**Product**
An air-driven rehabilitation glove for the right hand, with a table controller. It closes and opens a hand that is paralysed after a stroke.

**Who needs it**
Families and small clinics. Our customer is a medical-supply wholesaler who compares us with rival gloves every year and moves the order on price.

**What it must do**
- Close and open all five digits under power, at least five full cycles a minute.
- Curl the three long fingers at least 110 degrees, and the thumb and little finger at least 80, enough to hold a ball or a handle.
- Carry 0.1 kg at each fingertip.
- Let the carer leave any digit out of a session.
- Let go of every digit when it is switched off or loses power.

**Fit and size**
- Hands 160 to 180 mm long and 70 to 90 mm wide; wrists 160 to 190 mm round. The wearer cannot push a stiff hand into a closed sleeve.
- No more than 150 g on the arm and 750 g for the whole set.
- Controller within 100 mm wide, 150 mm deep and 140 mm high, without leads. It must not tip when a key is pressed with 3 N.

**Use**
- Two 30-minute sessions a day for two years, in rooms up to 35 °C.
- The carer washes the cloth by hand and needs no tools to prepare it.

**Supply**
- The wholesaler's stock wall adapter: 12 V, 2 A, plug 5.5 x 2.1 mm. No mains voltage in the controller.

**Volume and price**
- 30,000 sets a year.
- Factory price of 40 euros a set, adapter included.

**Maker**
- A maker of sewn and moulded medical goods.
- Skilled sewing hours are the bottleneck.
- Every tool must pay for itself within a year, so tools for a single digit are hard to justify.

## Design

## What a limp finger asks for

The worst load is 0.1 kg at the tip of a straight long finger. From the first bending place to the tip is about 106 mm, so the knuckle needs 0.98 N x 106 mm = 0.104 N m. The next joint needs 0.061 and the last 0.019.

At six cycles a minute, an hour a day for two years makes about 263,000 cycles. Fatigue therefore counts for more than single overloads.

## Pushing from the back of the finger

The palm should stay free to feel what it holds, so the drive sits on the back. A plain soft bladder can curl a finger but collapses under suction, and would need springs to open the hand. A bellows works both ways: pressure lengthens it, and because its ends are tied to the cloth, the finger curls. Suction shortens it and straightens the finger.

One bellows from knuckle to nail would be about 120 mm long. Resistance to bowing falls with the square of length, so it would have about a twelfth of that of a 34 mm section. I use one section per bending place, with a rigid holder between: three on each long finger, two on thumb and little finger.

## Finding the torque

The bellows measures 16 mm over its crests and 9.4 mm at its roots, an effective area of 119 mm². At 120 kPa it pushes with 14.3 N, 13 mm above the underside of the cloth.

The folds take some of that back. At the knuckle, 35 degrees of curl draws the bellows out by 16.5 mm. At 0.34 N/mm this leaves 8.7 N, and after 6 N mm for bending the folds, 0.106 N m. The middle and tip sections keep 0.096 and 0.060 N m at 40 and 50 degrees.

Laid straight on the cloth, the bellows would have a 10 mm lever and give about 0.087 N m, which is too little. The holders therefore carry it 11 mm above the cloth.

## Three bellows for thirteen places

Fitting every joint exactly would take up to thirteen moulds. Three lengths serve all of them: 32.5, 25.4 and 34.4 mm. They are blow moulded in soft LDPE with walls of 0.35 to 0.4 mm. At 390,000 bellows a year, the short cycle serves the price better than curing silicone round a core. All are moulded straight; the short and tip ones take their curve when fitted.

Inside the folds, each holder runs on as a trough 9 to 14 mm long. It is 8.3 mm thick where it starts and tapers from there; the roots have a bore of 8.6 or 8.7 mm, so the folds slide along it and are held from bowing sideways or upward. I estimate that they bow out above 155 kPa; the relief valve opens at 130.

An aluminium ring crimps each neck onto its barb.

## Holders that come off for washing

Bellows sewn to the cloth could not be taken off for washing. Each holder instead has a keel that snaps into a small acetal shoe, sewn on like a button. Rocked sideways, it comes out by hand. One shoe serves all 18 places and one link holder serves eight, which keeps the moulds few.

At the ends of a chain the thrust tilts the shoe with 14.3 N x 11 mm = 157 N mm. A rim along each side carries this to the stitches.

Inlet and link holders are injection moulded in PA6. The tip holder's foot takes the whole thrust in every cycle. I estimate a stress amplitude of 18.5 MPa there, too much for damp nylon, so this holder is acetal, with a buttress and a 0.8 mm radius in its throat.

## Cloth with little sewing

The blue back covers thirteen bending places. Sewn from separate panels it would use up the scarce sewing hours, so it is die-cut in one piece from 2 mm stretch neoprene, slit between the digits and steamed on a hand last. It must stretch: at a tip joint its middle lies 11.5 mm above the joint and draws out by 10 mm at 50 degrees.

Fingertip pockets and three finger loops hold the digits. The cuff opens flat, and the cuff, wrist band and thumb strap close with hook and loop.

## One pump, five hand valves

The pump weighs 92 g. On the arm it would take 130 g to 222 g, so it goes into the controller and one hose feeds a valve bar behind the wrist.

A second pump for suction would bring the 660 g set to 752 g. One pump gives both, at 5 litres a minute, with a three-way solenoid valve on each side of it.

Pump, solenoid valves and electronics draw at most 1.1 + 0.17 + 0.17 + 0.13 + 0.3 = 1.87 A. Five more solenoid valves, one per digit, would make 2.7 A and overload the adapter. Each digit gets a quarter-turn hand valve instead: an ABS body, a silicone sleeve and an acetal plug. The valves stand 19.5 mm apart, so a lever turned toward its neighbour clears the next hub by 1.4 mm.

A pressure sensor ends each stroke at +120 and -65 kPa, however many valves are open. Safety valves open at +130 and -75 kPa.

## Letting go

A bleed valve that is open at rest empties every digit whose hand valve is open when power fails. The power key has its own touch chip, which cuts the 12 V to pump and valves without the microcontroller.

A plain hand valve shut under pressure would keep its digit curled. Each plug therefore has a flat on one side, 1.7 mm from its axis, which joins the finger tube to the room as the lever shuts. On the 4.8 mm plug the ports reach 20.7 degrees to each side and the flat 44.9. The way to the room thus opens at 90 - 44.9 - 20.7 = 24 degrees of turn, and the way to the bar closes at 2 x 20.7 = 41, so no lever position traps air. Between the two the line leaks, so a lever belongs at one of its stops.

Put in the other way round, the plug would vent the bar and trap the digit. Its two lugs are therefore of unequal height and fit their notches only one way.

## A small case that stays on its feet

The face leans back 40 degrees, and the pump lies low behind it. With an upright back, the rear feet would stand about 22 mm further forward, and I estimate that less than 2 N on an upper key would tip the case. The back therefore slopes out 12 degrees to a long heel.

The power socket sits low in the side, 26 mm above the table and over the pressure valve. At 71 mm, a sideways pull of about 1.6 N on the plug would tip the case.

Body and front frame are ABS mouldings. The body's mould opens square to the face and forms screw wells, vents and speaker grille without slides.

The bleed valve is powered for most of a session, and I estimate about 100 °C at its yoke in a hot room. The chassis under it is glass-filled nylon. The pump hangs in two narrow silicone rings, which leave most of the motor bare to the air from the slots.

## Order of assembly and service

The shoes are tacked on while the back lies open; then pockets, loops, cuff and strap are sewn on. Each bellows chain is crimped, leak-tested and snapped in. The five 5 mm finger tubes run under the wrist band to the valves, and no wire reaches the glove.

In the controller, the chassis with its air line and pump goes in as one unit. Slack in the wires and the sensor tube lets the front be lifted after four screws. The hose has a bayonet plug, and a hand valve's plug can be pinched out to change its seal.

## Check against the brief

- **Cycles:** six a minute by estimate, with 3.5 s to fill; to be tested.
- **Curl:** 125 and 90 degrees by design; to be tested on hands. Thumb and index stay about 23 mm apart, so there is no tight fist.
- **Fingertip load:** to be tested, since the fold stiffness is estimated. In the worst pose the rest of the finger is straight and level. The load then takes 0.104 N m at the knuckle, the glove's own 13 g on the finger, at about 50 mm, another 0.006, and a finger of about 30 g another 0.015, together 0.125. Fully curled, the knuckle gives only 0.106, so the load presses it back until it holds. The brief's 110 degrees need 20 at the knuckle, beside 40 and 50 at the other joints, and there it gives (14.3 - 0.34 x 9.4) N x 13 mm - 3 N mm = 0.14 N m.
- **Leaving a digit out:** met, by its hand valve.
- **Letting go:** met by design. The bleed valve empties each digit whose hand valve is open, and a shut hand valve has already vented its own to the room.
- **Fit:** the cuff grips up to 190 mm. The cuff opens flat and the palm is open, so the hand is not pushed through a sleeve; whether stiff fingers go into the loops and pockets is to be tried on patients. Hand sizes and the flat patterns need trial sewing.
- **Mass:** met by estimate, 130 g of the allowed 150 on the arm and 660 g of 750 in all.
- **Controller size:** met, 86 x 128 x 121 mm over feet and air socket, within 100 x 150 x 140.
- **Key press:** about 4 N by estimate; to be tested. A sideways pull on the power plug tips the case at about 1.6 N x 71 / 26 = 4.4 N.
- **Two years' use:** to be tested. The folds strain by an estimated 10 to 12%, and the end holders and their shoes work at about 0.9 of their fatigue limits. The pump runs for 5 s of each 10 s cycle, 365 hours in all; its maker must confirm that it lasts so long.
- **35 °C room:** the pump should reach about 80 °C, and its cut-out opens at 85; to be tested.
- **Washing:** the holders come out without tools; the force that this takes is to be tested.
- **Adapter:** at most 1.87 A of 2 A in steady running; the motor's starting current is to be tested. Mains stays at the wall.
- **Volume and price:** the shared moulds, single cloth back and hand valves serve both; not costed. The price against 40 euros, the sewing hours and each tool's payback within a year must be worked out before release.

design.py (build123d, millimetres) builds the pieces and their assembly, and ends with product, the parts list, where each made piece names the folder of its shop programs. Its other words: bodies: what moves as one, the first standing still; joins: how the copies of a body hold; joints: a tree, each at 0 in the pose drawn; stops: copies that meet at the end of a range; cables: drawn only; order: each copy with the way it comes from, and how far; show: about six seconds of the product at work; stands: false if it is held, hung or bolted down; mounted: what a wall, door or bench holds; slings: cloth or cord fast to two bodies; yearly: how many are made in a year; spec: the ratings, loads, sizes and flows of such a product; drives: what moves each axis; tools: tool points with their payload. Part 1 of 3:

FILE: design.py
"""Pneumatic hand rehabilitation glove, right hand, with its table controller."""

import functools
import math
from bisect import bisect

from build123d import *


BELOW = (Align.CENTER, Align.CENTER, Align.MAX)
ABOVE = (Align.CENTER, Align.CENTER, Align.MIN)
DRAFT = 1

# ---------------------------------------------------------------- glove
# The hand's frame: u across toward the little finger, v toward the fingertips, w out of the back. The side seams lie on w = 0.
HAND = Pos(-137, 0, 239) * Rot(80, 0, 0) * Rot(0, 0, -8)
# Soft neoprene with a four-way stretch facing, butted and zigzag-stitched so that the seams stretch with it. The bellows' thrust draws it out over the knuckles.
CLOTH = 2  # each domed piece is cut flat on a steel-rule die, sewn, and steamed on one hand last; it is drawn as it leaves the last
TOPSTITCH_AT, TOPSTITCH_W, TOPSTITCH_DEEP = 4, 0.6, 0.35  # the line of stitches round each digit, over the side seam
# The shape of the worn glove, as rows of (along, centre, half width, height). Each digit has a heading, and ends in a dome.
PALM = [(-10, 0, 28.5, 20), (10, -1.5, 31.5, 20), (30, -3.5, 34.5, 20), (48, -5, 37.5, 19), (64, -3, 45, 17), (80, -4, 49, 16), (92, -3, 46, 15), (104, 3, 38.5, 14), (140, 4, 36, 11)]
PALM_FULL, KNUCKLES, WEBS = 3.2, 100, 134  # fullness of its section; it falls from the knuckles to the webs
DIGIT_FULL, DIGIT_FADE, BLEND = 2.6, 25, 4  # fullness of a digit's section; its ridge runs out into the hand, and blends with its neighbours
RIDGES = {
    "Thumb": (-50, [(72, 28, 15, 14.5), (92, 29.5, 11.5, 15), (104, 30, 10.5, 14), (113, 30.5, 11, 13), (122, 29.5, 10, 11.5), (137, 29.5, 7.5, 7)]),
    "Index": (0, [(80, -18, 19, 16), (105, -19, 16, 15), (125, -20, 12.5, 14), (143, -22.5, 11, 13.5), (160, -26, 11.5, 11.5), (176, -30, 12, 7.5)]),
    "Middle": (0, [(90, 7, 16, 16), (116, 7, 14, 15), (138, 6, 11, 14.5), (157, 6, 10, 13.5), (175, 4, 10, 11.5), (191, 3, 11, 8.5)]),
    "Ring": (0, [(78, 28, 14, 14.5), (104, 30, 11, 13.5), (125, 29.5, 11, 14), (143, 29.5, 10.5, 13), (162, 28.5, 10.5, 11.5), (177, 28, 11.5, 8.5)]),
    "Little": (24, [(88, 6, 11, 11), (106, 3.5, 11, 12.5), (120, 3, 11, 14), (140, 3, 10, 12), (157, 3, 8.5, 8)]),
}
PALM_SIDE = 1.1  # depth of the fingers' pockets, to the height of the back
THUMB_SIDE = [(104, 1.3), (122, 1.5), (137, 2.1), (150, 2.1)]  # the same along the thumb, which lies on edge in a deep pocket
CUFF_EDGE, BLUE_EDGE = -1, 75  # along v
# The blue back is cut in one piece and has no seam inside its outline. It is drawn as one zone ("panel") for each bending place
# In its flat pattern the digits fan out, so that each has room for its girth, and slits part them down to the webs
PATTERN_FAN = {"Thumb": -55, "Index": -17, "Middle": -2, "Ring": 13, "Little": 42}
PATTERN_WEBS, PATTERN_SLIT, PATTERN_EASE = (128, 126, 100), 3, 0.05  # along v; it is cut so much narrower than it is worn
SEAM_THUMB, SEAM_INDEX = -64, -38  # the zones' limits along u
SEAM_MIDDLE, SEAM_RING, SEAM_LITTLE = -6.5, 17.5, 41
SEAMS = {"Index": (105, 143), "Middle": (116, 155), "Ring": (104, 143), "Little": (107,)}  # along v
THUMB = HAND * Rot(0, 0, -RIDGES["Thumb"][0])
THUMB_POCKET = (17, 44, 107, 146)  # across and along the thumb: it reaches past the thumb's joint, down to the web
POCKETS = {"Index": (-45, -12, 160, 191), "Middle": (-11, 18, 173, 205), "Ring": (13, 43, 160, 192), "Little": (48, 80, 126, 157)}
LOOPS = {"Index": (-21.5, 134, -9), "Middle": (6, 142, 0), "Ring": (29.5, 133, 0)}  # u, v, heading; they keep the arched chain on its finger
LOOP_D, LOOP_W = 22.5, 14

# Thumb strap, cuff and wrist band
STRAP_AT, STRAP_HEADING = (-28.5, 60), -22  # the end of its tab on the back
STRAP_W, STRAP_REACH, STRAP_TOP, STRAP_CORNER = 19, 44, 15.8, 3  # one flat strip, laid round the thumb's web
STRAP_RADII = (14, 20)  # from the back into the web, and from there onto the palm
PALM_STRAP_END = (7, -32)  # it crosses the open palm, and is sewn inside the cuff
PATCH, PATCH_T, PATCH_AT, PATCH_CORNER, PATCH_STITCH = 12, 1.5, 9, 1, 0.15  # hook tape under the tab, with a square of stitches
BAND_W, BAND_T = 45, 1.5  # back-to-back hook and loop, which closes on itself
BAND_HALF, BAND_TAPER, BAND_SKEW = 33.6, 9, 5.5  # each side leans out toward the knuckles, and both toward the thumb
WRIST = Pos(-3, 24)  # the middle of the cuff, level with the side seams
BAND = WRIST * Pos(0, 0, 29) * Rot(0, 0, BAND_SKEW) * Rot(3.5, 0, 0)  # the middle of its inner face over the tubes
BAND_DEEP, BAND_RADII = 60, (13, 21)  # to its inner end; over the tubes and round the palm side
BAND_ENDS = (10, -20)  # the inner end passes the middle, the outer runs up the far side: they lap by 75 mm
# The cuff opens flat. Its flap closes over it with hook tape, here on a wrist 160 mm round, and grips fully up to 190 mm.
CUFF_DEEP, CUFF_RADIUS, CUFF_TONGUE, FLAP_END = 24, 17, -4, 15
CUFF_HOOK = (20, 40)
PAST = -8  # each side of a wrap is drawn on past the middle, and trimmed there

# All are moulded straight. The short one takes its bow, and the tip section its bend over the nail, when they are fitted.
CREST_D, ROOT_D = 16, 9.4
LONG, SHORT, TIP = (32.5, 0, 0), (0, 112, 13), (19, 20, 44)  # straight length, then radius and angle of the curve
FOLDS = {LONG: 11, SHORT: 10, TIP: 12}
FOLD_RADII = {LONG: (0.6, 0.75), SHORT: (0.5, 0.7), TIP: (0.6, 0.75)}  # root and crest, on the outer face
BELLOWS_WALLS = {LONG: 0.35, SHORT: 0.35, TIP: 0.4}
NECK_D, NECK_L = 10.2, 2.5

# Holders. Each neck is pushed over a barb, and a bright ring crimps it into the seat behind the ridge, whatever bore it was blown to.
HOLDER_L, WAIST_D, SHOULDER_D = 14, 10, 10.6
NECK_RING_BORE, NECK_RING_WIRE, NECK_RING_AT = 10.1, 1.2, 1.2  # as crimped
SEAT_D, RIDGE_D, RIDGE_L = 9.6, 9.8, 1.4
AIRWAY_D, AIRWAY_WAIST = 5.8, 5.4
# Each barb runs on as a trough inside the folds. Their roots slide along it, and cannot bow out sideways or upward; it is cut away on top, so that they can arch.
GUIDE_D, GUIDE_MOUTH = 8.3, (3.2, 2)  # where it opens: along, and the height of its rims
GUIDES = {LONG: (14, 7.9, 0.3), SHORT: (10.5, 7.6, 0.8), TIP: (9, 7.8, -0.7)}  # length, then diameter and height of the rims at its end
GUIDE_NOSE = 1.5  # its rims run out in a lead-in for the roots
INLET_L, INLET_NOSE_D, CUP_L = 10, 6.2, 4.4  # the inlet's cone runs down to its tube
# Each holder's keel snaps into a shoe, which is sewn on first like a button. Rocked sideways it comes out, so that the glove can be washed.
FOOT_H = 11  # from the air way to the cloth
SHOE_L, SHOE_W, SHOE_T, SHOE_CORNER, SHOE_WINDOW = 17, 8, 1, 2, 9.2
STITCH_D, STITCH_PITCHES = 1.4, (3.6, 12.4)  # a bar tack through each pair of holes
SHOE_RIM_H, SHOE_RIM_GAPS = 2.5, (5.2, 5.8)  # a rim along each side carries the holder's tilt out to the tacks: its height, and the room between the two at root and top
SHOE_RIM_RAMP = 2  # each rim falls to the plate's end
CLIP_L, CLIP_H, CLIP_WALL, CLIP_PLAY = 7.6, 3.8, 0.9, 0.1
KEEL_W, KEEL_NECK, KEEL_H = 2.6, 1.7, 2.5
HEEL_W, HEEL_T, FOOT_WEB, TIP_WEB = 4.6, 1.2, 2.4, 4  # a heel at each end of the keel passes the thrust to the clip
TIP_BUTTRESS, TIP_THROAT, TIP_RAMP = 7, 0.8, 1.4  # the tip's foot bears the whole thrust: its front along the shoe, the radius behind it, and its run-out on the keel
TIP_FIN = 0.8  # its keel reaches so far down into the shoe's window
INLET_SHOE_AT, TIP_SHOE_AT, TIP_SHOE_SLOPE = -6, -3.2, 27
SEATS = {"Inlet": Pos(0, INLET_SHOE_AT, -FOOT_H), "Link": Pos(0, 0, -FOOT_H), "Tip": Rot(TIP_SHOE_SLOPE, 0, 0) * Pos(0, TIP_SHOE_AT, -FOOT_H)}
TUBE_D, TUBE_BORE = 5, 3
BARB_D, BARB_RIDGE, BARB_L, BARB_BORE = 3.5, 0.2, 6, 2.1  # for 5 x 3 tube
# Each chain: where it starts, heading, pitch, its sections, and the roll of each holder about the air way.
CHAINS = {
    "Thumb": ((-47, 55, 19), -35, -1, (SHORT, TIP), (-41, -50, -38)),
    "Index": ((-17.5, 65.5, 28), 1.5, -3, (LONG, SHORT, TIP), (-6, 3, 9, 8)),
    "Middle": ((8, 78, 27), 1.5, -2, (LONG, SHORT, TIP), (2, 6, -1, -11)),
    "Ring": ((27, 65.5, 25), 7.5, -1, (LONG, SHORT, TIP), (18, 8, 11, 6)),
    "Little": ((47.5, 76, 20.5), 34, 1, (SHORT, TIP), (18, 35, 25)),
}
# Each digit: how far each of its places bends back, and the heading and roll of the plane in which it curls.
CURLS = {"Thumb": (-8, -50, -50), "Index": (-6, 0, 0), "Middle": (-6, 0, 0), "Ring": (-6, 0, 0), "Little": (-9, 20, 10)}
FULL_CURL = {LONG: 35, SHORT: 40, TIP: 50}  # with a finger inside: 125 degrees on a long digit, 90 on thumb and little finger
KNUCKLE_BELOW = {LONG: 27, SHORT: 25, TIP: 23.5}  # from the air way to the wearer's joint, which sets each section's stroke
HINGE_BELOW = FOOT_H + CLOTH / 4
# Each finger tube's way over the cuff, under the band and on to its valve.
TUBE_WAYS = {
    "Thumb": [(-32, 32, 18), (-26, 18, 17), (-24, 2, 18), (-26.5, -18, 33)],
    "Index": [(-17.5, 39, 27), (-14.5, 24, 23.5), (-11.5, 3, 23.5), (-11, -18, 32)],
    "Middle": [(7.5, 46, 25), (7.5, 25, 23), (8, 3, 23.5), (7.5, -18, 28)],
    "Ring": [(23, 39, 23), (21, 23, 19), (21, 3, 18), (25.5, -18, 21)],
    "Little": [(29.5, 50, 16.5), (26.5, 34, 13.5), (26, 18, 12.5), (27, 3, 11), (38.5, -18, 13.5)],
}

# ---------------------------------------------------------------- manifold and hand valves
MANIFOLD = Pos(-142.3, -38, 182.2) * Rot(0, 0, 19) * Rot(95, 0, 0) * Rot(0, 0, -13.5)
BAR_L, BAR_D, BAR_ROUND = 101, 16, 1.8
BAR_BORE, BAR_END, CAP_SPIGOT = 12.6, 2, 3
OUTLETS, OUTLET_PITCH = 5, 19.5
OUTLET_BOSS, OUTLET_TOP, OUTLET_D = 7.6, 9, 5.6
CEMENT = 0.15  # play of the valves and the cap, which like the hose are solvent-cemented in
STEM_D, STEM_END, STEM_SOCKET = 10, -23, 11
STEM_STEPS, STEM_STEP = (-11.5, -15, -18.5), 0.4  # three shoulders to grip it by
HOSE_D, HOSE_BORE = 6.5, 4
HOSE_WAY = [(-153, -32, 131), (-164, -26, 108), (-175, -14, 86), (-181, 8, 68), (-172, 55, 42), (-135, 98, 14),
            (-70, 118, 4), (30, 120, 4.5), (105, 119, 4.2), (163, 110, 8), (197, 83, 21), (206, 50, 32)]
VALVE_Y, VALVE_NECK = 14.5, 19.5  # from the bar's axis to the plug, and to the barb
BARREL_D, BARREL_BACK, BARREL_FRONT = 8.4, -7, 5.5
PLUG_D, PLUG_PLAY, JOURNAL_AT, PORT_D = 4.8, 0.2, 4.2, 1.7
PLUG_VENT = 1.7  # from the plug's axis to the flat that vents a shut digit; it opens before the way to the bar has closed
PLUG_BEAD, PLUG_NOSE, PLUG_FLATS, PLUG_SLIT, PLUG_CORE = 5.6, 1.8, 3.4, 2, 3
SEAL_SEAT, SEAL_D, SEAL_BORE, SEAL_L = 6.2, 6.3, 4.5, 4.8  # the sleeve's wall is squeezed from 0.9 to 0.7
SEAL_TAB = 1.6  # two tabs key it to the barrel
HUB_D, HUB_TOP, HUB_CORE_AT = 7.2, 12, 8.8
LEVER_L, LEVER_W, LEVER_T = 14.5, 4.2, 3
VALVE_TURN, LUG_W, LUG_H = 90, 2.2, (2.2, 1.2)  # two lugs stop it open and shut; their unequal heights let the plug in only one way round
OUTLETS_X = [(k - (OUTLETS - 1) / 2) * OUTLET_PITCH for k in range(OUTLETS)]
VALVES = [MANIFOLD * Pos(x, VALVE_Y, 0) for x in OUTLETS_X]

# ---------------------------------------------------------------- controller
# The face's frame: x to the right, y up the face, z out of it, from the middle of the face.
FACE_W, FACE_L, FACE_CORNER, FACE_BOW = 86, 137, 13, 4
LEAN = 40  # of the face, from upright
FRAME_DEEP, FRAME_DRAFT = 22, 0.35  # its sides draw in by so much
FOOT_D, FOOT_T = 8, 2.2
TABLE = Pos(165.5, -103, FOOT_T) * Rot(0, 0, -20)  # under the frame's lower back edge, at the height of the sole
TABLE_TO_FACE = Rot(90 - LEAN, 0, 0) * Pos(0, FACE_L / 2, FRAME_DEEP)
FACE = TABLE * TABLE_TO_FACE
RIM, PANEL_T, PANEL_PLAY = 1.1, 1.5, 0.25  # the white rim round the panel
WALL, PLATE_T = 2.2, 2
TONGUE_H, TONGUE_T, PLAY = 2, 0.9, 0.15  # the body's tongue locates the frame
# z, half widths and corners (each at the sole and at the back), bow. The sole keeps nearly the face's width as far as the centre of mass.
WEDGE_ROWS = [(-FRAME_DEEP, (FACE_W / 2,) * 2, (FACE_CORNER,) * 2, FACE_BOW), (-32, (42.5, 42), (5, 17), 0), (-68, (39.5, 34.5), (4, 13), 0), (-98, (29, 27), (5, 6), 0)]
WEDGE_ROUND = 3.5  # at its heel
BACK_LEAN = 12  # the back slopes out to a long heel, so that a press on the upper keys does not tip it
BACK = Pos(0, FACE_L / 2, -FRAME_DEEP) * Rot(LEAN + BACK_LEAN - 180, 0, 0)  # the back's upper edge: Y runs down it, Z out of it
WINDOW_W, WINDOW_H, WINDOW_Y, WINDOW_CORNER = 40, 25.5, 1.5, 0.6
LENS_W, LENS_H, LENS_T, LENS_PLAY = 52, 38, 2, 0.1  # the flange of the clear window
KEYS = [(x, WINDOW_Y + y) for y in (30, -30) for x in (-21, 0, 21)]
FEET = [(x * way, y) for x, y in ((23, 18), (31.5, 53), (19, 93)) for way in (-1, 1)]  # on the sole
VENT_W, VENT_PITCH = 2, 6  # cooling slots
VENT_ROWS = [(9, -21, 7, -69, -86), (7, 2.2, 6, -94, -100), (7, 56.5, 6, -28, -44)]  # under the motor, in the heel and high in the back: count, y, length, from z, to z

# Screws and bosses
SCREW_D, PILOT_D, CLEAR_D, BOSS_D = 2.9, 2.3, 3.3, 5.8  # thread-forming screws ST2.9
WELL_D, WELL_FLOOR = 6.6, 2.5
PILOT_DEEP, PILLAR_D, PILLAR_CORE, RIB_T = 9, 7.4, 4.4, 1.3
CASE_SCREWS = [(x, y) for x in (-31, 31) for y in (-54, 54)]

# Board, keys and display
BOARD_Z, BOARD_T = -13.9, 1.6
BOARD_W, BOARD_TOP, BOARD_STEP = 80, 46, -46
BOARD_TONGUE, BOARD_BOTTOM, BOARD_NOSE = 46, -66.6, (13, 4.6)  # a tongue carries the micro-USB socket
BOARD_HOLE, BOARD_CORNER = 3.2, 2
BOARD = FACE * Pos(0, 0, BOARD_Z) * Rot(0, 180, 0)  # its parts face the back, so its x runs to the left
BOARD_SCREWS = [(x * way, y) for x, y in ((34, 40), (34, -14), (17, -56)) for way in (-1, 1)]
SPRING_D, SPRING_WIRE, SPRING_COILS, SPRING_FREE = 8, 0.4, 6, 15
SPRING_GUIDE = 8
SPRING_L = -PANEL_T - BOARD_Z
LCD_W, LCD_H = 46, 32
LCD_GLASS, LCD_LIGHT, LCD_LEG = 2.8, 4, 3
GASKET_T, GASKET_SQUEEZE, LCD_ROOM = 1.5, 0.5, 0.6
GASKET_SIZES = [(LCD_W + 0.4, LCD_H), (WINDOW_W + 0.2, WINDOW_H + 0.2)]
LCD_Z = -PANEL_T - LENS_T - GASKET_T + GASKET_SQUEEZE
LCD_PINS, LCD_PINS_Y = 6, 14  # at 2.54 mm
SENSOR_AT, SENSOR_W, SENSOR_H = (-9, -38), 12, 6  # pressure sensor XGZP6899D
SENSOR_PORTS, SENSOR_PORT_Z, SENSOR_LEGS = (-2, 2), 3.5, 18  # one port is open to the room
SENSOR_TUBE_D, SENSOR_TUBE_BORE, SENSOR_BARB_D = 4, 2, 2.3

# Sockets and plugs
JACK_Y, JACK_FRONT = -37.5, 42  # low in the side, so that a pull on the lead does not easily tip the case
JACK_W, JACK_H, JACK_L, JACK_BLOCK = 9, 11, 14.5, 3.5  # DC-005 socket
JACK_AXIS, JACK_MOUTH, JACK_DEEP = 6.5, 6.4, 9.5
JACK_PINS = [(13.7, 0, 90), (7.7, 0, 90), (10.7, -4.7, 0)]  # behind its mouth, aside, and turned
JACK_TAB, JACK_SLOT = (2.4, 0.4, 3.5), (3, 1)
DC_D, DC_BORE, DC_L, DC_PROUD = 5.5, 2.1, 12, 2.5  # DC plug 5.5 x 2.1
DC_GRIP_D, DC_GRIP_L, DC_RELIEF_L, CORD_D = 10, 23, 10, 3.4
USB_W, USB_H, USB_L, USB_FRONT = 7.5, 2.8, 5, -67.3  # micro-USB B service socket: the program is loaded through it, with the controller on its back
LEADS = {"Pump": -20, "Bleed valve": -10, "Pressure valve": 0, "Vacuum valve": 10, "Speaker": 20}  # along the board's upper edge
PH_W, PH_L, PH_H, PH_PITCH = 5.9, 7.6, 4.8, 2  # JST PH sockets
PH_WALL, PH_PROUD, WIRE_D = 0.55, 2, 1.2

# Pump, valves and their chassis
PUMP_AT = (7, -9.5, -60)
MOTOR_D, MOTOR_L = 27.7, 38
HEAD_L, HEAD_W, HEAD_TOP = 24, 23, 31
SLEEVE_D, SLEEVE_BORE, SLEEVE_L, SLEEVE_SQUEEZE = 34, 27, 6, 0.5  # one narrow ring in each cradle leaves the can bare to the air
CRADLES = (-21, 3)
SLEEVES = (CRADLES[0] - 1, PUMP_AT[0] - SLEEVE_L / 2)  # the second lies against the pump's head
PUMP_ROOM = 2  # the least gap from the pump to anything hard
KEEPERS = (-5, 5)  # two ribs under the motor; their ends are shoulders for both rings
AIR_Z, PORT_X, TUBE_GAP = -34.5, 10, 1  # the pump's and the valves' barbs lie in one plane
COIL_L, COIL_W, COIL_H, COIL_YOKE = 20, 15, 13, 2.2
COIL_SCREWS = [(8, 2.5), (19, -2.5)]  # M2
NOZZLE_L, NOZZLE_D, VENT_L, VENT_D = 7, 8, 3, 3
SILENCER_D, SILENCER_L = 7, 4.5
RELIEF_D, RELIEF_L = 9, 13
TEE_ARM, SENSOR_TEE_TILT = 3, 45
SENSOR_WAY = [(5, -0.5, -23.5), (16, -6, -22), (21, -18, -21), (16, -30, -20)]  # its slack lets the front be lifted
CHASSIS_TOP, CHASSIS_T = AIR_Z - COIL_H / 2, 2
CHASSIS_W, CHASSIS_Y, CHASSIS_CORNER = 70, (-44, 27), 8
CHASSIS_SCREWS = [(x, PUMP_AT[1] + y) for x in CRADLES for y in (-21.5, 21.5)]
FLUE = (19, 26)  # the opening over the motor

# Speaker, air socket and hose plug, on the back wall
SPEAKER_AT, SPEAKER_ROOM = (0, 56), 0.7
GRILLE_D, GRILLE_RINGS = 2.2, ((0, 1), (4.5, 6), (9, 12))
SPEAKER_D = 28  # outside diameter
SPEAKER_H = 5  # depth over all
SPEAKER_RIM = 2  # width of the gasket on the rim
SPEAKER_RIM_H = 0.6  # gasket thickness
SPEAKER_TRAY = 2.6  # basket depth, rim to floor
SPEAKER_FLOOR = 22  # diameter of the basket's floor
SPEAKER_CUP = 13.5  # magnet cup diameter
SPEAKER_VENT = 2.2  # vents in the floor
SOCKET_AT, SOCKET_WALL = (-9, 84), 9.4  # low in the heel, between the cradles: a pull on the hose slides the case and does not tip it
SOCKET_TUBE_D, SOCKET_TUBE_WAY = 6, [(-11, 36.5, -37.5), (-15.5, 40, -46.5), (-18, 34, -56.5), (-11, 19, -66.5)]  # its thick wall keeps it open in the bend
SOCKET_OD, SOCKET_BORE, SOCKET_DEEP = 10, 6.7, 11.5
SOCKET_FLANGE, SOCKET_NOSE, SOCKET_ELBOW, SOCKET_ARM = 14, 7.2, 6.4, 4
BAYONET_PIN, BAYONET_AT, BAYONET_TURN, BAYONET_BORE = 2, -3.1, 40, 7.3  # the wider mouth lets the O-ring past the slots
RING_BORE, RING_CORD, RING_GROOVE, RING_AT = 4, 1.5, 4.3, -8  # O-ring 4 x 1.5
HOSE_GRIP_D, HOSE_GRIP_L = 9, 10
HOSE_BARB_D, HOSE_BARB_L, HOSE_PLUG_BORE = 4.6, 9, 2.6

# Power supply
ADAPTER_AT, ADAPTER_LEAD = (362, 25), -58  # its bend relief ends here
ADAPTER_W = 52  # case width
ADAPTER_L = 88  # case height on the wall
ADAPTER_DEEP = 37  # how far it stands out from the socket
ADAPTER_PIN = 4  # mains pin diameter
ADAPTER_PITCH = 18.6  # between the mains pins
CORD_WAY = [(266, -118, 24), (288, -124, 14), (312, -125, 6), (336, -116, 4.5), (353, -95, 5), (361, -66, 8)]
# Each pair of wires makes a loop of slack above the board, so that the front can be swung open, and then runs under the board.
SLACK_STEP, SLACK_HEADINGS, RUN_Z = 3.3, (15, 55, 60, 20, -22, -62, -90, -105, -128, -152, -172, -177), -26

# Places that follow from these sizes
MOTOR_TAGS = [(-MOTOR_L - 2, y, 9) for y in (4, -4)]
COIL_TAGS = [(NOZZLE_L / 2 + COIL_L - x, COIL_W / 2 + 0.5, 0) for x in (5, 3)]
SPEAKER_TAGS = [(side * SPEAKER_CUP * 0.1, -(SPEAKER_FLOOR + SPEAKER_CUP) / 4, -SPEAKER_TRAY - 1.3) for side in (-1, 1)]
STUB_L = 2 * BARB_L + TUBE_GAP
VALVE_SIDE = HEAD_W / 2 + STUB_L + NOZZLE_D / 2
TEE_X = PORT_X - NOZZLE_L / 2 - STUB_L - TEE_ARM
TEE_Y = [PUMP_AT[1] - VALVE_SIDE + k * (2 * TEE_ARM + STUB_L) for k in range(4)]
# In the face's frame. A valve's coil lies toward its +X, its common port toward its +Y.
SOLENOIDS = [Pos(PORT_X, TEE_Y[0], AIR_Z),  # pressure
             Pos(PORT_X, TEE_Y[3], AIR_Z) * Rot(180, 0, 0),  # vacuum
             Pos(TEE_X - TEE_ARM - STUB_L - NOZZLE_D / 2, TEE_Y[1], AIR_Z) * Rot(0, 0, 90) * Rot(180, 0, 0)]  # bleed
TEES = [Pos(TEE_X, y, AIR_Z) * Rot(0, 0, turn) for y, turn in zip(TEE_Y, (0, 90))]
SENSOR_TEE = Pos(TEE_X, TEE_Y[2], AIR_Z) * Rot(0, -SENSOR_TEE_TILT, 0) * Rot(0, 0, -90)
CROSS = Pos(TEE_X, TEE_Y[3], AIR_Z)
RELIEF, BREAKER = (Pos(TEE_X - TEE_ARM - STUB_L, y, AIR_Z) for y in (TEE_Y[0], TEE_Y[3]))
SENSOR = Pos(*SENSOR_AT, BOARD_Z - BOARD_T) * Rot(180, 0, 0)  # its ports point along X
SOCKET = BACK * Pos(*SOCKET_AT, -WALL - SOCKET_WALL) * Rot(0, 0, 90)  # Z points out through the back wall, and its barb up it
HOSE_PLUG = FACE * SOCKET * Pos(0, 0, SOCKET_WALL + SOCKET_NOSE) * Rot(0, 0, 90 - BAYONET_TURN / 2)
SPEAKER = BACK * Pos(*SPEAKER_AT, -WALL)
JACK = FACE * Pos(JACK_FRONT, JACK_Y, BOARD_Z - BOARD_T - JACK_AXIS) * Rot(0, 90, 0)  # Z points out of its mouth
# Bores that a slide forms, as (diameter, along)
BAR_WAY = [(BAR_BORE, BAR_END - BAR_L / 2), (BAR_BORE, BAR_END - BAR_L / 2 + CAP_SPIGOT), (BAR_BORE - 1.7, BAR_L / 2 - BAR_END)]
SOCKET_MOUTH = SOCKET_WALL + SOCKET_NOSE
SOCKET_FLOOR = SOCKET_MOUTH - SOCKET_DEEP
SOCKET_WAY = [(TUBE_BORE - 0.2, -1.4), (TUBE_BORE, SOCKET_FLOOR), (SOCKET_BORE, SOCKET_FLOOR), (SOCKET_BORE, SOCKET_MOUTH - 5.6), (BAYONET_BORE, SOCKET_MOUTH - 4.6), (BAYONET_BORE + 0.1, SOCKET_MOUTH)]
ELBOW_WAY = [(1.5, 0), (1.68, -SOCKET_ARM - BARB_L)]


# ================================================================ the glove's shape
def between(rows, s):
    """The sizes at s, on a smooth curve through rows (s, size, ...)."""
    k = min(max(bisect([r[0] for r in rows], s), 1), len(rows) - 1)
    before, a, b, after = rows[max(k - 2, 0)], rows[k - 1], rows[k], rows[min(k + 1, len(rows) - 1)]
    step = b[0] - a[0]
    t = min(max((s - a[0]) / step, 0), 1)
    beyond = min(max(s - a[0] - t * step, -10), 10)
    sizes = []
    for i in range(1, len(a)):
        p, q = (b[i] - before[i]) / (b[0] - before[0]), (after[i] - a[i]) / (after[0] - a[0])
        sizes.append(a[i] + t * t * (3 - 2 * t) * (b[i] - a[i]) + step * t * (1 - t) * ((1 - t) * p - t * q) + beyond * (q if t else p))
    return sizes


def turned(u, v, heading):
    """(u, v) as across and along a line of that heading."""
    c, s = math.cos(math.radians(heading)), math.sin(math.radians(heading))
    return u * c - v * s, u * s + v * c


def back(u, v, digits=tuple(RIDGES)):
    """How high the glove's back stands over the side seams: the hand, with the ridges of these digits blended in."""
    centre, half, high = between(PALM, v)
    w = high * (1 - abs((u - centre) / half) ** PALM_FULL - (max(v - KNUCKLES, 0) / (WEBS - KNUCKLES)) ** PALM_FULL)
    for heading, rows in map(RIDGES.get, digits):
        across, along = turned(u, v, heading)
        centre, half, high = between(rows, along)
        past = max((along - rows[-1][0]) / rows[-1][2], (rows[0][0] - along) / DIGIT_FADE, 0)
        ridge = high * (1 - math.hypot((across - centre) / half, past) ** DIGIT_FULL)
        w = max(w, ridge) + max(BLEND - abs(w - ridge), 0) ** 2 / (4 * BLEND)
    return w if w > 0 else 12 * math.tanh(w / 12)


def over(height, u, v, gap):
    """The point that lies so far off the surface at (u, v)."""
    normal = Vector(height(u - 0.5, v) - height(u + 0.5, v), height(u, v - 0.5) - height(u, v + 0.5), 1).normalized()
    return Vector(u, v, height(u, v)) + normal * gap


def along_bellows(section, s):
    """The place at s along a section that starts along Z and curves toward X."""
    straight, radius, _ = section
    if s <= straight or not radius:
        return Pos(0, 0, s)
    turn = min(math.degrees((s - straight) / radius), section[2])
    return Pos(radius, 0, straight) * Rot(0, turn, 0) * Pos(-radius, 0, max(s - bellows_length(section), 0))


def bellows_length(section):
    return section[0] + section[1] * math.radians(section[2])


def chain(digit):
    """A digit's holders (Y along the air way, Z away from the cloth) and bellows, in the hand's frame."""
    start, heading, pitch, sections, rolls = CHAINS[digit]
    at = Pos(start) * Rot(0, 0, -heading) * Rot(pitch, 0, 0)
    holders, bellows = [at * Rot(0, rolls[0], 0)], []
    for section, roll in zip(sections, rolls[1:]):
        lie = Rot(0, roll + 90 if section == TIP else 180, 0) * Rot(-90, 0, 0)  # the tip curves to the cloth, the others to the thumb's side
        bellows.append(at * lie)
        at = at * lie * along_bellows(section, bellows_length(section)) * lie.inverse()
        holders.append(at * Pos(0, 0 if section == TIP else HOLDER_L / 2, 0) * Rot(0, roll, 0))
        at = at * Pos(0, HOLDER_L, 0)
    return holders, bellows


def digit_back(*digits):
    return lambda u, v: back(u, v, digits)


def pocket(digit):
    return lambda u, v: PALM_SIDE * back(u, v, (digit,))


def thumb_pocket(across, along):
    """The depth of the thumb's pocket, in the thumb's own frame."""
    return between(THUMB_SIDE, along)[0] * back(*turned(across, along, -RIDGES["Thumb"][0]), ("Thumb",))


# Each panel: the surface it follows, its limits (u0, u1, v0, v1), how far its inner face lies off that surface, its thickness, and its side of the hand.
PANELS = {
    "Hand back": (back, (-68, 56, CUFF_EDGE, BLUE_EDGE), -CLOTH, CLOTH, 1),
    "Thumb root panel": (back, (SEAM_THUMB, SEAM_INDEX, BLUE_EDGE, 109), -CLOTH, CLOTH, 1),
    "Thumb tip panel": (back, (-96, SEAM_THUMB, BLUE_EDGE, 121), -CLOTH, CLOTH, 1),
    "Index root panel": (back, (SEAM_INDEX, SEAM_MIDDLE, BLUE_EDGE, SEAMS["Index"][0]), -CLOTH, CLOTH, 1),
    "Index middle panel": (digit_back("Index"), (-40, SEAM_MIDDLE, *SEAMS["Index"]), -CLOTH, CLOTH, 1),
    "Index tip panel": (digit_back("Index"), (-45, -8, SEAMS["Index"][1], 191), -CLOTH, CLOTH, 1),
    "Middle root panel": (back, (SEAM_MIDDLE, SEAM_RING, BLUE_EDGE, SEAMS["Middle"][0]), -CLOTH, CLOTH, 1),
    "Middle middle panel": (digit_back("Middle"), (SEAM_MIDDLE, SEAM_RING, *SEAMS["Middle"]), -CLOTH, CLOTH, 1),
    "Middle tip panel": (digit_back("Middle"), (-11, 18, SEAMS["Middle"][1], 205), -CLOTH, CLOTH, 1),
    "Ring root panel": (back, (SEAM_RING, SEAM_LITTLE, BLUE_EDGE, SEAMS["Ring"][0]), -CLOTH, CLOTH, 1),
    "Ring middle panel": (digit_back("Ring", "Little"), (SEAM_RING, SEAM_LITTLE, *SEAMS["Ring"]), -CLOTH, CLOTH, 1),
    "Ring tip panel": (digit_back("Ring"), (13, 43, SEAMS["Ring"][1], 192), -CLOTH, CLOTH, 1),
    "Little root panel": (back, (SEAM_LITTLE, 66, BLUE_EDGE, SEAMS["Little"][0]), -CLOTH, CLOTH, 1),
    "Little tip panel": (digit_back("Little"), (SEAM_LITTLE, 80, SEAMS["Little"][0], 156), -CLOTH, CLOTH, 1),
    **{f"{digit} pocket": (pocket(digit), limits, -CLOTH, CLOTH, -1) for digit, limits in POCKETS.items()},
    "Thumb pocket": (thumb_pocket, THUMB_POCKET, -CLOTH, CLOTH, -1),
}


def last(name, gap, margin=4):
    """The solid under a panel's surface, a margin larger than the panel."""
    height, (u0, u1, v0, v1), *_ = PANELS[name]
    step = 0.8 if u1 in (SEAM_INDEX, SEAM_LITTLE) or name == "Thumb pocket" else 1.6  # these have tight creases
    across, along = (math.ceil((size + 2 * margin) / step) for size in (u1 - u0, v1 - v0))
    net = [[over(height, u0 - margin + i * step, v0 - margin + j * step, gap) for j in range(along + 1)] for i in range(across + 1)]
    return Solid.extrude(Face.make_surface_from_array_of_points(net, tol=0.05, min_deg=3, max_deg=3), (0, 0, -50))


def panel(name, stitches=None):
    """Cloth shaped on the last and trimmed at its seams. Within the solid `stitches`, a line of stitching draws its face in."""
    _, (u0, u1, v0, v1), gap, thick, side = PANELS[name]
    with BuildPart() as cloth:
        with Locations((u0, v0)):
            Box(u1 - u0, v1 - v0, 30, align=Align.MIN)
        add(last(name, gap + thick), mode=Mode.INTERSECT)
        add(last(name, gap), mode=Mode.SUBTRACT)
        if stitches:
            add(stitches - last(name, gap + thick - TOPSTITCH_DEEP), mode=Mode.SUBTRACT)
        if side < 0:
            mirror(about=Plane.XY, mode=Mode.REPLACE)
    return cloth.part


def topstitched(name):
    """A digit's panel, with the stitches along its edges."""
    u0, u1, v0, v1 = PANELS[name][1]
    return panel(name, Solid.make_box(u1 - u0 + 2, v1 - v0 + 2, TOPSTITCH_W, Plane((u0 - 1, v0 - 1, TOPSTITCH_AT))))


def wraps():
    """The strips round the wrist: each one's thickness, and its runs as (side, middle line as (out, up), radii of its corners)."""
    side, floor, corner = BAND_HALF - CLOTH / 2, -CUFF_DEEP - CLOTH / 2, CUFF_RADIUS + CLOTH / 2
    flap = floor - CLOTH - PATCH_T
    out, top, low = BAND_HALF + BAND_T / 2, BAND_T / 2, -BAND_DEEP - BAND_T / 2
    upper, lower = (radius + BAND_T / 2 for radius in BAND_RADII)
    lap = BAND_T + 0.1
    return {
        "Cuff": (CLOTH, [(-1, [(side, 0), (side, floor), (PAST, floor)], [corner]), (1, [(PAST, floor), (side - CLOTH, floor), (side - CLOTH, CUFF_TONGUE)], [corner])]),
        "Cuff flap": (CLOTH, [(-1, [(FLAP_END, flap), (PAST, flap)], []), (1, [(PAST, flap), (side, flap), (side, 0)], [corner + CLOTH])]),
        "Wrist band": (BAND_T, [(-1, [(BAND_ENDS[0], low), (PAST, low)], []),
                                (1, [(PAST, low), (out, low), (out, top), (PAST, top)], [lower, upper]),
                                (-1, [(PAST, top), (out, top), (out, low - lap), (PAST, low - lap)], [upper, lower]),
                                (1, [(PAST, low - lap), (out + lap, low - lap), (out + lap, BAND_ENDS[1])], [lower + lap])]),
    }


def wrap_taper(name, side):
    """The band lies square to the wrist, the cuff and its flap square to the hand."""
    return BAND_TAPER - (0 if name == "Wrist band" else side * BAND_SKEW)


def wrap(name):
    """A flat strip, laid round the wrist where it widens toward the hand."""
    thick, runs = wraps()[name]
    with BuildPart() as strip:
        for side, line, radii in runs:
            lean = math.tan(math.radians(wrap_taper(name, side)))
            section = Plane((0, 0, 0), x_dir=(side, -lean, 0), z_dir=(-lean, -side, 0))
            with BuildLine(section.offset(-BAND_W), mode=Mode.PRIVATE) as middle:
                FilletPolyline(*line, radius=radii) if radii else Line(*line)
            half = Solid.make_box(2 * BAND_HALF, BAND_W, 4 * BAND_DEEP, Plane(((side - 1) * BAND_HALF, -BAND_W / 2, -2 * BAND_DEEP)))
            for edge in middle.edges():
                thicken((Face.extrude(edge, section.z_dir * 2 * BAND_W) & half).face(), amount=thick / 2, both=True)
    return strip.part


# ================================================================ the glove's pieces
def make_hand_back():
    return panel("Hand back")


def make_cuff():
    return wrap("Cuff")


def make_cuff_flap():
    return wrap("Cuff flap")


def make_thumb_root_panel():
    return panel("Thumb root panel")


def make_thumb_tip_panel():
    return topstitched("Thumb tip panel")


def make_index_root_panel():
    return panel("Index root panel")


def make_index_middle_panel():
    return topstitched("Index middle panel")


def make_index_tip_panel():
    return topstitched("Index tip panel")


def make_middle_root_panel():
    return panel("Middle root panel")


def make_middle_middle_panel():
    return topstitched("Middle middle panel")


def make_middle_tip_panel():
    return topstitched("Middle tip panel")


def make_ring_root_panel():
    return panel("Ring root panel")


def make_ring_middle_panel():
    return topstitched("Ring middle panel")


def make_ring_tip_panel():
    return topstitched("Ring tip panel")


def make_little_root_panel():
    return panel("Little root panel")


def make_little_tip_panel():
    return topstitched("Little tip panel")


def make_thumb_pocket():
    return panel("Thumb pocket")


def make_index_pocket():
    return panel("Index pocket")


def make_middle_pocket():
    return panel("Middle pocket")


def make_ring_pocket():
    return panel("Ring pocket")


def make_little_pocket():
    return panel("Little pocket")


def make_finger_loop():
    with BuildPart() as loop:
        with BuildSketch():
            with Locations((LOOP_D / 2, 0)):
                Rectangle(CLOTH, LOOP_W, align=(Align.MAX, Align.CENTER))
        revolve(axis=Axis.Y, revolution_arc=180)
    return loop.part


def strap_legs():
    """The flat ends of the thumb strap, each from its bend outward: the tab on the back, and the leg across the palm."""
    side, (aside, end) = STRAP_W / 2, PALM_STRAP_END
    upper, lower = (STRAP_REACH - radius for radius in STRAP_RADII)
    return [(-side, upper), (-side, 0), (side, 0), (side, upper)], [(-side, lower), (aside - side, end), (aside + side, end), (side, lower)]


def make_thumb_strap():
    """One flat strip with two rolled bends. Its tab has round corners, and a square of stitches over the hook tape."""
    floor, (upper, lower) = CLOTH - CUFF_DEEP, STRAP_RADII
    with BuildPart() as strap:
        for leg, w in zip(strap_legs(), (STRAP_TOP, -CUFF_DEEP)):
            with BuildSketch(Plane.XY.offset(w)) as flat:
                Polygon(*leg, align=None)
                fillet(flat.vertices().group_by(Axis.Y)[0], STRAP_CORNER)
            extrude(amount=CLOTH)
        with BuildSketch(Plane.YZ):
            for radius, w, up in ((upper, STRAP_TOP - upper, Align.MIN), (lower, floor + lower, Align.MAX)):
                with BuildSketch(mode=Mode.PRIVATE) as bend:
                    Circle(radius + CLOTH)
                    Circle(radius, mode=Mode.SUBTRACT)
                    Rectangle(2 * radius, 2 * radius, align=(Align.MIN, up), mode=Mode.INTERSECT)
                add(Pos(STRAP_REACH - radius, w) * bend.sketch)
            with Locations((STRAP_REACH, floor + lower)):
                Rectangle(CLOTH, STRAP_TOP - upper - floor - lower, align=Align.MIN)
        extrude(amount=STRAP_W / 2, both=True)
        with BuildSketch(Plane.XY.offset(STRAP_TOP + CLOTH)):
            with Locations((0, PATCH_AT)):
                Rectangle(PATCH + TOPSTITCH_W, PATCH + TOPSTITCH_W)
                Rectangle(PATCH - TOPSTITCH_W, PATCH - TOPSTITCH_W, mode=Mode.SUBTRACT)
        extrude(amount=-PATCH_STITCH, mode=Mode.SUBTRACT)
    return strap.part


def hook_tape(wide, long):
    with BuildPart() as tape:
        with BuildSketch():
            RectangleRounded(wide, long, PATCH_CORNER)
        extrude(amount=PATCH_T)
    return tape.part


def make_hook_patch():
    return hook_tape(PATCH, PATCH)


def make_cuff_hook_tape():
    return hook_tape(*CUFF_HOOK)


def make_wrist_band():
    return wrap("Wrist band")


def fold_line(section, wall, necks):
    """A bellows' outline, so far inside its outer face: lines of two points and arcs of five, each as (radius, place of its root or crest, so much further along)."""
    length, (root, crest) = bellows_length(section), FOLD_RADII[section]
    half = length / FOLDS[section] / 2
    roots = [d / 2 + root for d in (NECK_D, *[ROOT_D] * (FOLDS[section] - 1), NECK_D)]
    rise = [CREST_D / 2 - crest - r for r in roots]
    turns = [math.pi / 2 - math.atan2(half, out) + math.asin((root + crest) / math.hypot(half, out)) for out in rise]  # of each arc, as far as its flank
    arc = lambda r, s, radius, a, b: [(r + radius * math.cos(a + (b - a) * k / 4), s, abs(radius) * math.sin(a + (b - a) * k / 4)) for k in range(5)]
    arcs = [[(NECK_D / 2 - wall, 0, -necks[0])]]
    for k, (r, turn) in enumerate(zip(roots, turns)):
        more = k < FOLDS[section]
        arcs.append(arc(r, 2 * k * half, -root - wall, -turn * (k > 0), turn * more))
        arcs.append(arc(CREST_D / 2 - crest, (2 * k + 1) * half, crest - wall, -turn, turns[k + 1]) if more else [(NECK_D / 2 - wall, length, necks[1])])
    return [run for before, after in zip(arcs, arcs[1:]) for run in ([before[-1], after[0]], after)][:-1]


def folds(section, wall=0.0, necks=(NECK_L, NECK_L)):
    """The solid inside a straight bellows' outer face, or inside its wall."""
    runs = [[(r, s + more) for r, s, more in run] for run in fold_line(section, wall, necks)]
    start, end = runs[0][0], runs[-1][-1]
    with BuildPart() as solid:
        with BuildSketch(Plane.XZ):
            with BuildLine():
                for run in runs:
                    ThreePointArc(*run[::2]) if len(run) > 2 else Line(*run)
                Polyline(end, (0, end[1]), (0, start[1]), start)
            make_face()
        revolve(axis=Axis.Z)
    return solid.part


def straight_bellows(section):
    with BuildPart() as moulding:
        add(folds(section))
        add(folds(section, BELLOWS_WALLS[section], (NECK_L + 1, NECK_L + 1)), mode=Mode.SUBTRACT)
    return moulding.part


def bent_bellows(section):
    """The same roots and crests, set along the section's curve: only the flanks tilt."""
    ring = lambda r, s, more: along_bellows(section, s) * Pos(0, 0, more) * Rot(0, 0, 90) * Wire.make_circle(r)
    outer, inner = (fold_line(section, wall, (NECK_L, NECK_L)) for wall in (0, BELLOWS_WALLS[section]))
    skin = [face for run in outer + inner for face in Shell.make_loft([ring(*point) for point in run], ruled=len(run) == 2).faces()]
    rims = [Face(ring(*outer[end][end]), [ring(*inner[end][end])]) for end in (0, -1)]
    with BuildPart() as fitted:
        add(Solid(Shell(skin + rims)))
    return fitted.part


def make_long_bellows():
    return straight_bellows(LONG)


def make_short_bellows():
    return bent_bellows(SHORT)


def make_tip_bellows():
    return bent_bellows(TIP)


def make_neck_ring():
    with BuildPart() as ring:
        Torus((NECK_RING_BORE + NECK_RING_WIRE) / 2, NECK_RING_WIRE / 2)
    return ring.part


def turned_part(profile, axis=Axis.Y, mode=Mode.ADD):
    """Revolves a profile of (diameter, along) about an axis."""
    rows = [(0, profile[0][1]), *[(d / 2, s) for d, s in profile], (0, profile[-1][1])]
    frame = Plane(axis.position, z_dir=axis.direction)
    outline = Wire.make_polygon([frame.from_local_coords((r, 0, s)) for r, s in rows])
    return revolve(Face(outline), axis, mode=mode)


def barb(start, way=1, d=BARB_D, length=BARB_L):
    """The profile of a hose barb from its root."""
    return [(d, start), (d, start + way * 0.5 * length), (d + 2 * BARB_RIDGE, start + way * 0.55 * length), (d - 0.1, start + way * length)]


def make_holder_shoe():
    """A plate with four stitch holes, two rims, and two lipped cheeks for a holder's keel. Its ends bend across, and let the cheeks spring apart."""
    inner, lip, under = KEEL_W / 2 + CLIP_PLAY, KEEL_NECK / 2 + CLIP_PLAY, KEEL_H + CLIP_PLAY / 2
    rim, end = [(gap / 2, z) for gap, z in zip(SHOE_RIM_GAPS, (SHOE_T, SHOE_RIM_H))], SHOE_L / 2
    with BuildPart() as shoe:
        with BuildSketch():
            RectangleRounded(SHOE_W, SHOE_L, SHOE_CORNER)
            Rectangle(2 * inner, SHOE_WINDOW, mode=Mode.SUBTRACT)
            with GridLocations(*STITCH_PITCHES, 2, 2):
                Circle(STITCH_D / 2, mode=Mode.SUBTRACT)
        extrude(amount=SHOE_RIM_H)
        with BuildSketch(Plane.XZ):  # the channel between the rims
            Polygon(*rim, *[(-x, z) for x, z in rim[::-1]], align=None)
        extrude(amount=end, both=True, mode=Mode.SUBTRACT)
        with BuildSketch(Plane.YZ):
            Polygon((end, SHOE_T), (end, SHOE_RIM_H), (end - SHOE_RIM_RAMP, SHOE_RIM_H), align=None)
            mirror(about=Plane.YZ)
        extrude(amount=SHOE_W, both=True, mode=Mode.SUBTRACT)
        with BuildSketch(Plane.XZ):
            Polygon((inner, SHOE_T), *rim, (inner + CLIP_WALL, SHOE_RIM_H), (inner + CLIP_WALL - 0.1, CLIP_H), (inner, CLIP_H), (lip, under + 0.3), (lip, under), (inner, under), align=None)
            mirror(about=Plane.YZ)
        extrude(amount=CLIP_L / 2, both=True)
    return shoe.part

def holder_foot(kind, web, wide=FOOT_WEB):
    """A barbed keel between two heels, and a web through these points (along the shoe, above the cloth) up to the holder's body."""
    across, along = (Plane(SEATS[kind] * plane.location) for plane in (Plane.XZ, Plane.YZ))
    end, top = CLIP_L / 2 + CLIP_PLAY + HEEL_T, CLIP_H + 2 * CLIP_PLAY
    keel = [(KEEL_NECK / 2, SHOE_T), (KEEL_W / 2, KEEL_H - 0.3), (KEEL_W / 2, KEEL_H), (KEEL_NECK / 2, KEEL_H), (KEEL_NECK / 2, top)]
    with BuildPart() as foot:
        with BuildSketch(across):
            Polygon(*keel, *[(-x, z) for x, z in keel[::-1]], align=None)
        extrude(amount=end, both=True)
        with BuildSketch(along):
            with Locations(*[(side * (end - HEEL_T / 2), (SHOE_T + top) / 2) for side in (-1, 1)]):
                Rectangle(HEEL_T, top - SHOE_T)
        extrude(amount=HEEL_W / 2, both=True)
        with BuildSketch(along):
            Polygon((web[0][0], top), (end, top), *web[::-1], align=None)
        extrude(amount=wide / 2, both=True)
    return foot.part


def spigot(face, way, section):
    """The profile of a guide and a barb for a bellows, from the guide's end to the shoulder. The folds begin at face, and way leads into the holder."""
    reach, d_end, _ = GUIDES[section]
    guide = [(d_end - 0.4, -reach), (d_end, 0.8 - reach), (GUIDE_D, -RIDGE_L)]
    neck = [(RIDGE_D, -0.1), (RIDGE_D, 0.2), (SEAT_D, 0.45), (SEAT_D, NECK_L + 0.15), (SHOULDER_D, NECK_L + 0.15), (SHOULDER_D, NECK_L + 0.8)]
    return [(d, face + way * s) for d, s in guide + neck]


def guide_relief(face, way, section):
    """What is cut away from the top of a guide."""
    (reach, _, rim), (mouth, high) = GUIDES[section], GUIDE_MOUTH
    line = [(mouth - 1, GUIDE_D), (mouth, high), (reach - GUIDE_NOSE, rim), (reach + GUIDE_NOSE, rim - GUIDE_NOSE), (reach + GUIDE_NOSE, GUIDE_D)]
    with BuildPart() as relief:
        with BuildSketch(Plane.YZ):
            Polygon(*[(face - way * s, z) for s, z in line[::-way]], align=None)
        extrude(amount=GUIDE_D, both=True)
    return relief.part


def make_link_holder():
    """It stands with its short guide in a short bellows, and its long one in a long or a tip bellows."""
    end, body = HOLDER_L / 2, HOLDER_L / 2 - NECK_L - 0.3
    waist = [(WAIST_D, 3.4), (WAIST_D, 2.1), (WAIST_D - 0.6, 1.7), (WAIST_D, 1.3)]
    with BuildPart() as holder:
        turned_part([*spigot(-end, 1, SHORT), *[(d, -y) for d, y in waist], *waist[::-1], *spigot(end, -1, LONG)[::-1]])
        add(holder_foot("Link", [(-5, 4.3), (-body, 5.3), (-body, 7), (body, 7), (body, 5.3), (5, 4.3)]))
        turned_part([(AIRWAY_D, -end - GUIDES[SHORT][0]), (AIRWAY_WAIST, 0), (AIRWAY_D, end + GUIDES[LONG][0])], mode=Mode.SUBTRACT)
        add([guide_relief(-end, 1, SHORT), guide_relief(end, -1, LONG)], mode=Mode.SUBTRACT)
    return holder.part


def inlet_holder(section):
    with BuildPart() as holder:
        turned_part([*spigot(0, -1, section), (WAIST_D - 0.6, -NECK_L - 1.5), (INLET_NOSE_D, 0.4 - INLET_L), (TUBE_D, -INLET_L), *barb(-INLET_L, -1)])
        add(holder_foot("Inlet", [(-5, 4.3), (0.2, 7.8), (3.2, 7.3), (3.2, 5.3)]))
        turned_part([(AIRWAY_D, GUIDES[section][0]), (AIRWAY_WAIST, -NECK_L - 1.5), (BARB_BORE, 1.4 - INLET_L), (BARB_BORE, -INLET_L - BARB_L)], mode=Mode.SUBTRACT)
        add(guide_relief(0, -1, section), mode=Mode.SUBTRACT)
    return holder.part


def make_inlet_holder():
    return inlet_holder(LONG)


def make_short_inlet_holder():
    """For the thumb and the little finger, whose chains begin with a short bellows."""
    return inlet_holder(SHORT)


def make_tip_holder():
    """A barbed cap that closes the tip bellows. Its foot reaches back under the last folds, and a buttress ties the front heel to the cap."""
    along, clip, heel = Plane(SEATS["Tip"] * Plane.YZ.location), CLIP_L / 2, CLIP_L / 2 + CLIP_PLAY
    web = [(1, 4.4), (3, 4.7), (4.2, 7.1), (6, 9)]
    with BuildPart() as holder:
        turned_part([*spigot(0, 1, TIP), (WAIST_D - 1, CUP_L - 0.2), (1, CUP_L + 0.2)])
        add(holder_foot("Tip", web, TIP_WEB))
        with BuildSketch(along) as buttress:
            Polygon((heel, CLIP_H), (heel + HEEL_T, SHOE_T + 0.6), (TIP_BUTTRESS, CLIP_H), (TIP_BUTTRESS, web[-1][1]), *web[::-1], (heel, web[0][1]), align=None)
            fillet(buttress.vertices().sort_by_distance(web[1])[0], TIP_THROAT)
        extrude(amount=TIP_WEB / 2, both=True)
        with BuildSketch(along):  # fin and run-out
            Polygon((-clip, SHOE_T), (TIP_FIN - clip, SHOE_T - TIP_FIN), (clip - TIP_FIN, SHOE_T - TIP_FIN), (clip, SHOE_T), web[0], (web[0][0] - TIP_RAMP, CLIP_H + 2 * CLIP_PLAY), align=None)
        extrude(amount=KEEL_NECK / 2, both=True)
        turned_part([(AIRWAY_D, -GUIDES[TIP][0]), (AIRWAY_WAIST, CUP_L - 1.5)], mode=Mode.SUBTRACT)
        add(guide_relief(0, 1, TIP), mode=Mode.SUBTRACT)
    return holder.part


def tube(start, through, end, d=TUBE_D, bore=TUBE_BORE, straight=(BARB_L, BARB_L)):
    """A soft tube from one place to another. It leaves both along their Z, straight over the barbs."""
    a, b = Plane(start), Plane(end)
    off_a, off_b = a.origin + a.z_dir * straight[0], b.origin + b.z_dir * straight[1]
    with BuildLine() as path:
        Line(a.origin, off_a)
        Spline(off_a, *through, off_b, tangents=(a.z_dir, -b.z_dir), tangent_scalars=(1, 1))
        Line(off_b, b.origin)
    outer, inner = (Shell.sweep(a * Wire.make_circle(size / 2), path.wire()) for size in (d, bore))
    rim = lambda wall, at: Wire(min(wall.edges(), key=lambda edge: (edge.center(CenterOf.MASS) - at.origin).length))
    return Solid(Shell([*outer.faces(), *inner.faces(), *[Face(rim(outer, at), [rim(inner, at)]) for at in (a, b)]]))


def finger_tube(digit):
    inlet = chain(digit)[0][0] * Pos(0, -INLET_L, 0) * Rot(90, 0, 0)
    valve = HAND.inverse() * VALVES[list(CHAINS).index(digit)] * Pos(0, VALVE_NECK - VALVE_Y, 0) * Rot(-90, 0, 0)
    return tube(inlet, TUBE_WAYS[digit], valve)


def make_thumb_tube():
    return finger_tube("Thumb")


def make_index_tube():
    return finger_tube("Index")


def make_middle_tube():
    return finger_tube("Middle")


def make_ring_tube():
    return finger_tube("Ring")


def make_little_tube():
    return finger_tube("Little")


def make_hose():
    return tube(MANIFOLD * Pos(0, STEM_END + STEM_SOCKET, 0) * Rot(90, 0, 0), HOSE_WAY, HOSE_PLUG * Pos(0, 0, HOSE_GRIP_L), HOSE_D, HOSE_BORE, (STEM_SOCKET + 1, HOSE_BARB_L + 1))


# ================================================================ manifold and hand valves
def make_manifold():
    end, mouth = BAR_L / 2, BAR_END - BAR_L / 2
    with BuildPart() as bar:
        turned_part([(BAR_D, mouth), (BAR_D, end - 0.2), (2, end + 0.2)], Axis.X)
        fillet(bar.edges().filter_by(GeomType.CIRCLE).group_by(Axis.X)[1], BAR_ROUND)
        stations = [Axis((x, 0, 0), (0, 1, 0)) for x in OUTLETS_X]
        for station in stations:
            turned_part([(OUTLET_BOSS + 0.3, 0), (OUTLET_BOSS, OUTLET_TOP)], station)
        shoulders = [(STEM_D + (1.5 - k) * (STEM_STEP + 0.1) - less, y - less) for k, y in enumerate(STEM_STEPS) for less in (0, STEM_STEP)]
        turned_part([(STEM_D + 1.1, 0), *shoulders, (STEM_D - 0.8, STEM_END + 0.6), (STEM_D - 1.6, STEM_END)])
        turned_part(BAR_WAY, Axis.X, Mode.SUBTRACT)
        for station in stations:
            turned_part([(OUTLET_D, 0), (OUTLET_D, OUTLET_TOP - 0.3), (OUTLET_D + 0.6, OUTLET_TOP)], station, Mode.SUBTRACT)
        turned_part([(HOSE_BORE, -1), (HOSE_BORE + 0.2, STEM_END + STEM_SOCKET), (HOSE_D + 0.05, STEM_END + STEM_SOCKET), (HOSE_D + 0.25, STEM_END)], mode=Mode.SUBTRACT)
    return bar.part


def make_manifold_cap():
    with BuildPart() as cap:
        Cylinder(BAR_D / 2, BAR_END, align=BELOW)
        fillet(cap.edges().sort_by(Axis.Z)[0], BAR_ROUND - 0.3)
        turned_part([(BAR_BORE - CEMENT, 0), (BAR_BORE - CEMENT, CAP_SPIGOT - 0.7), (BAR_BORE - 0.8, CAP_SPIGOT - 0.2)], Axis.Z)
        turned_part([(BAR_BORE - 3.2, 0), (BAR_BORE - 3, CAP_SPIGOT)], Axis.Z, Mode.SUBTRACT)
    return cap.part


def make_valve_body():
    """A plug cock: spigot for the manifold below, barb for the finger tube above, and two quarter notches that stop the lever."""
    seat, d, rear = OUTLET_TOP - VALVE_Y, OUTLET_D - CEMENT, PLUG_D + PLUG_PLAY
    with BuildPart() as body:
        turned_part([(BARREL_D - 0.2, BARREL_BACK), (BARREL_D + 0.1, 0), (BARREL_D - 0.05, BARREL_FRONT)], Axis.Z)
        turned_part([(d - 0.6, seat - 3.8), (d, seat - 3.3), (d, seat), (OUTLET_D + 1.2, seat), (OUTLET_D + 1.2, -1), (TUBE_D, 1), (TUBE_D, VALVE_NECK - VALVE_Y), *barb(VALVE_NECK - VALVE_Y, 1, BARB_D + 0.1)])
        turned_part([(rear, BARREL_BACK), (rear, -SEAL_L / 2 - 0.4), (rear + 0.5, -SEAL_L / 2), (SEAL_SEAT - 0.05, -SEAL_L / 2), (SEAL_SEAT + 0.1, BARREL_FRONT - 0.3), (SEAL_SEAT + 0.4, BARREL_FRONT)], Axis.Z, Mode.SUBTRACT)
        add(seal_tabs(SEAL_SEAT - 0.1, 0.2), mode=Mode.SUBTRACT)
        Cylinder(PORT_D / 2, 40, rotation=(90, 0, 0), mode=Mode.SUBTRACT)
        with Locations(*[Rot(0, 0, turn) * Pos(-LUG_W / 2, -LUG_W / 2, BARREL_FRONT - high) for turn, high in zip((0, 180), LUG_H)]):
            Box(BARREL_D / 2 + LUG_W, BARREL_D / 2 + LUG_W, LUG_H[0], align=Align.MIN, mode=Mode.SUBTRACT)
    return body.part


def seal_tabs(d, play=0.0):
    with BuildPart() as tabs:
        with Locations((0, 0, -SEAL_L / 2)):
            Cylinder(d / 2, SEAL_TAB + play, align=BELOW)
            Box(d + 1, SEAL_TAB + play, SEAL_TAB + play, align=BELOW, mode=Mode.INTERSECT)
    return tabs.part


def make_valve_seal():
    """A greased sleeve between plug and barrel. It seals both ports, and its grip keeps the lever where it is set."""
    with BuildPart() as seal:
        Cylinder(SEAL_D / 2, SEAL_L)
        add(seal_tabs(SEAL_D))
        Cylinder(SEAL_BORE / 2, 3 * SEAL_L, mode=Mode.SUBTRACT)
        Cylinder(PORT_D / 2, SEAL_D + 1, rotation=(90, 0, 0), mode=Mode.SUBTRACT)
    return seal.part
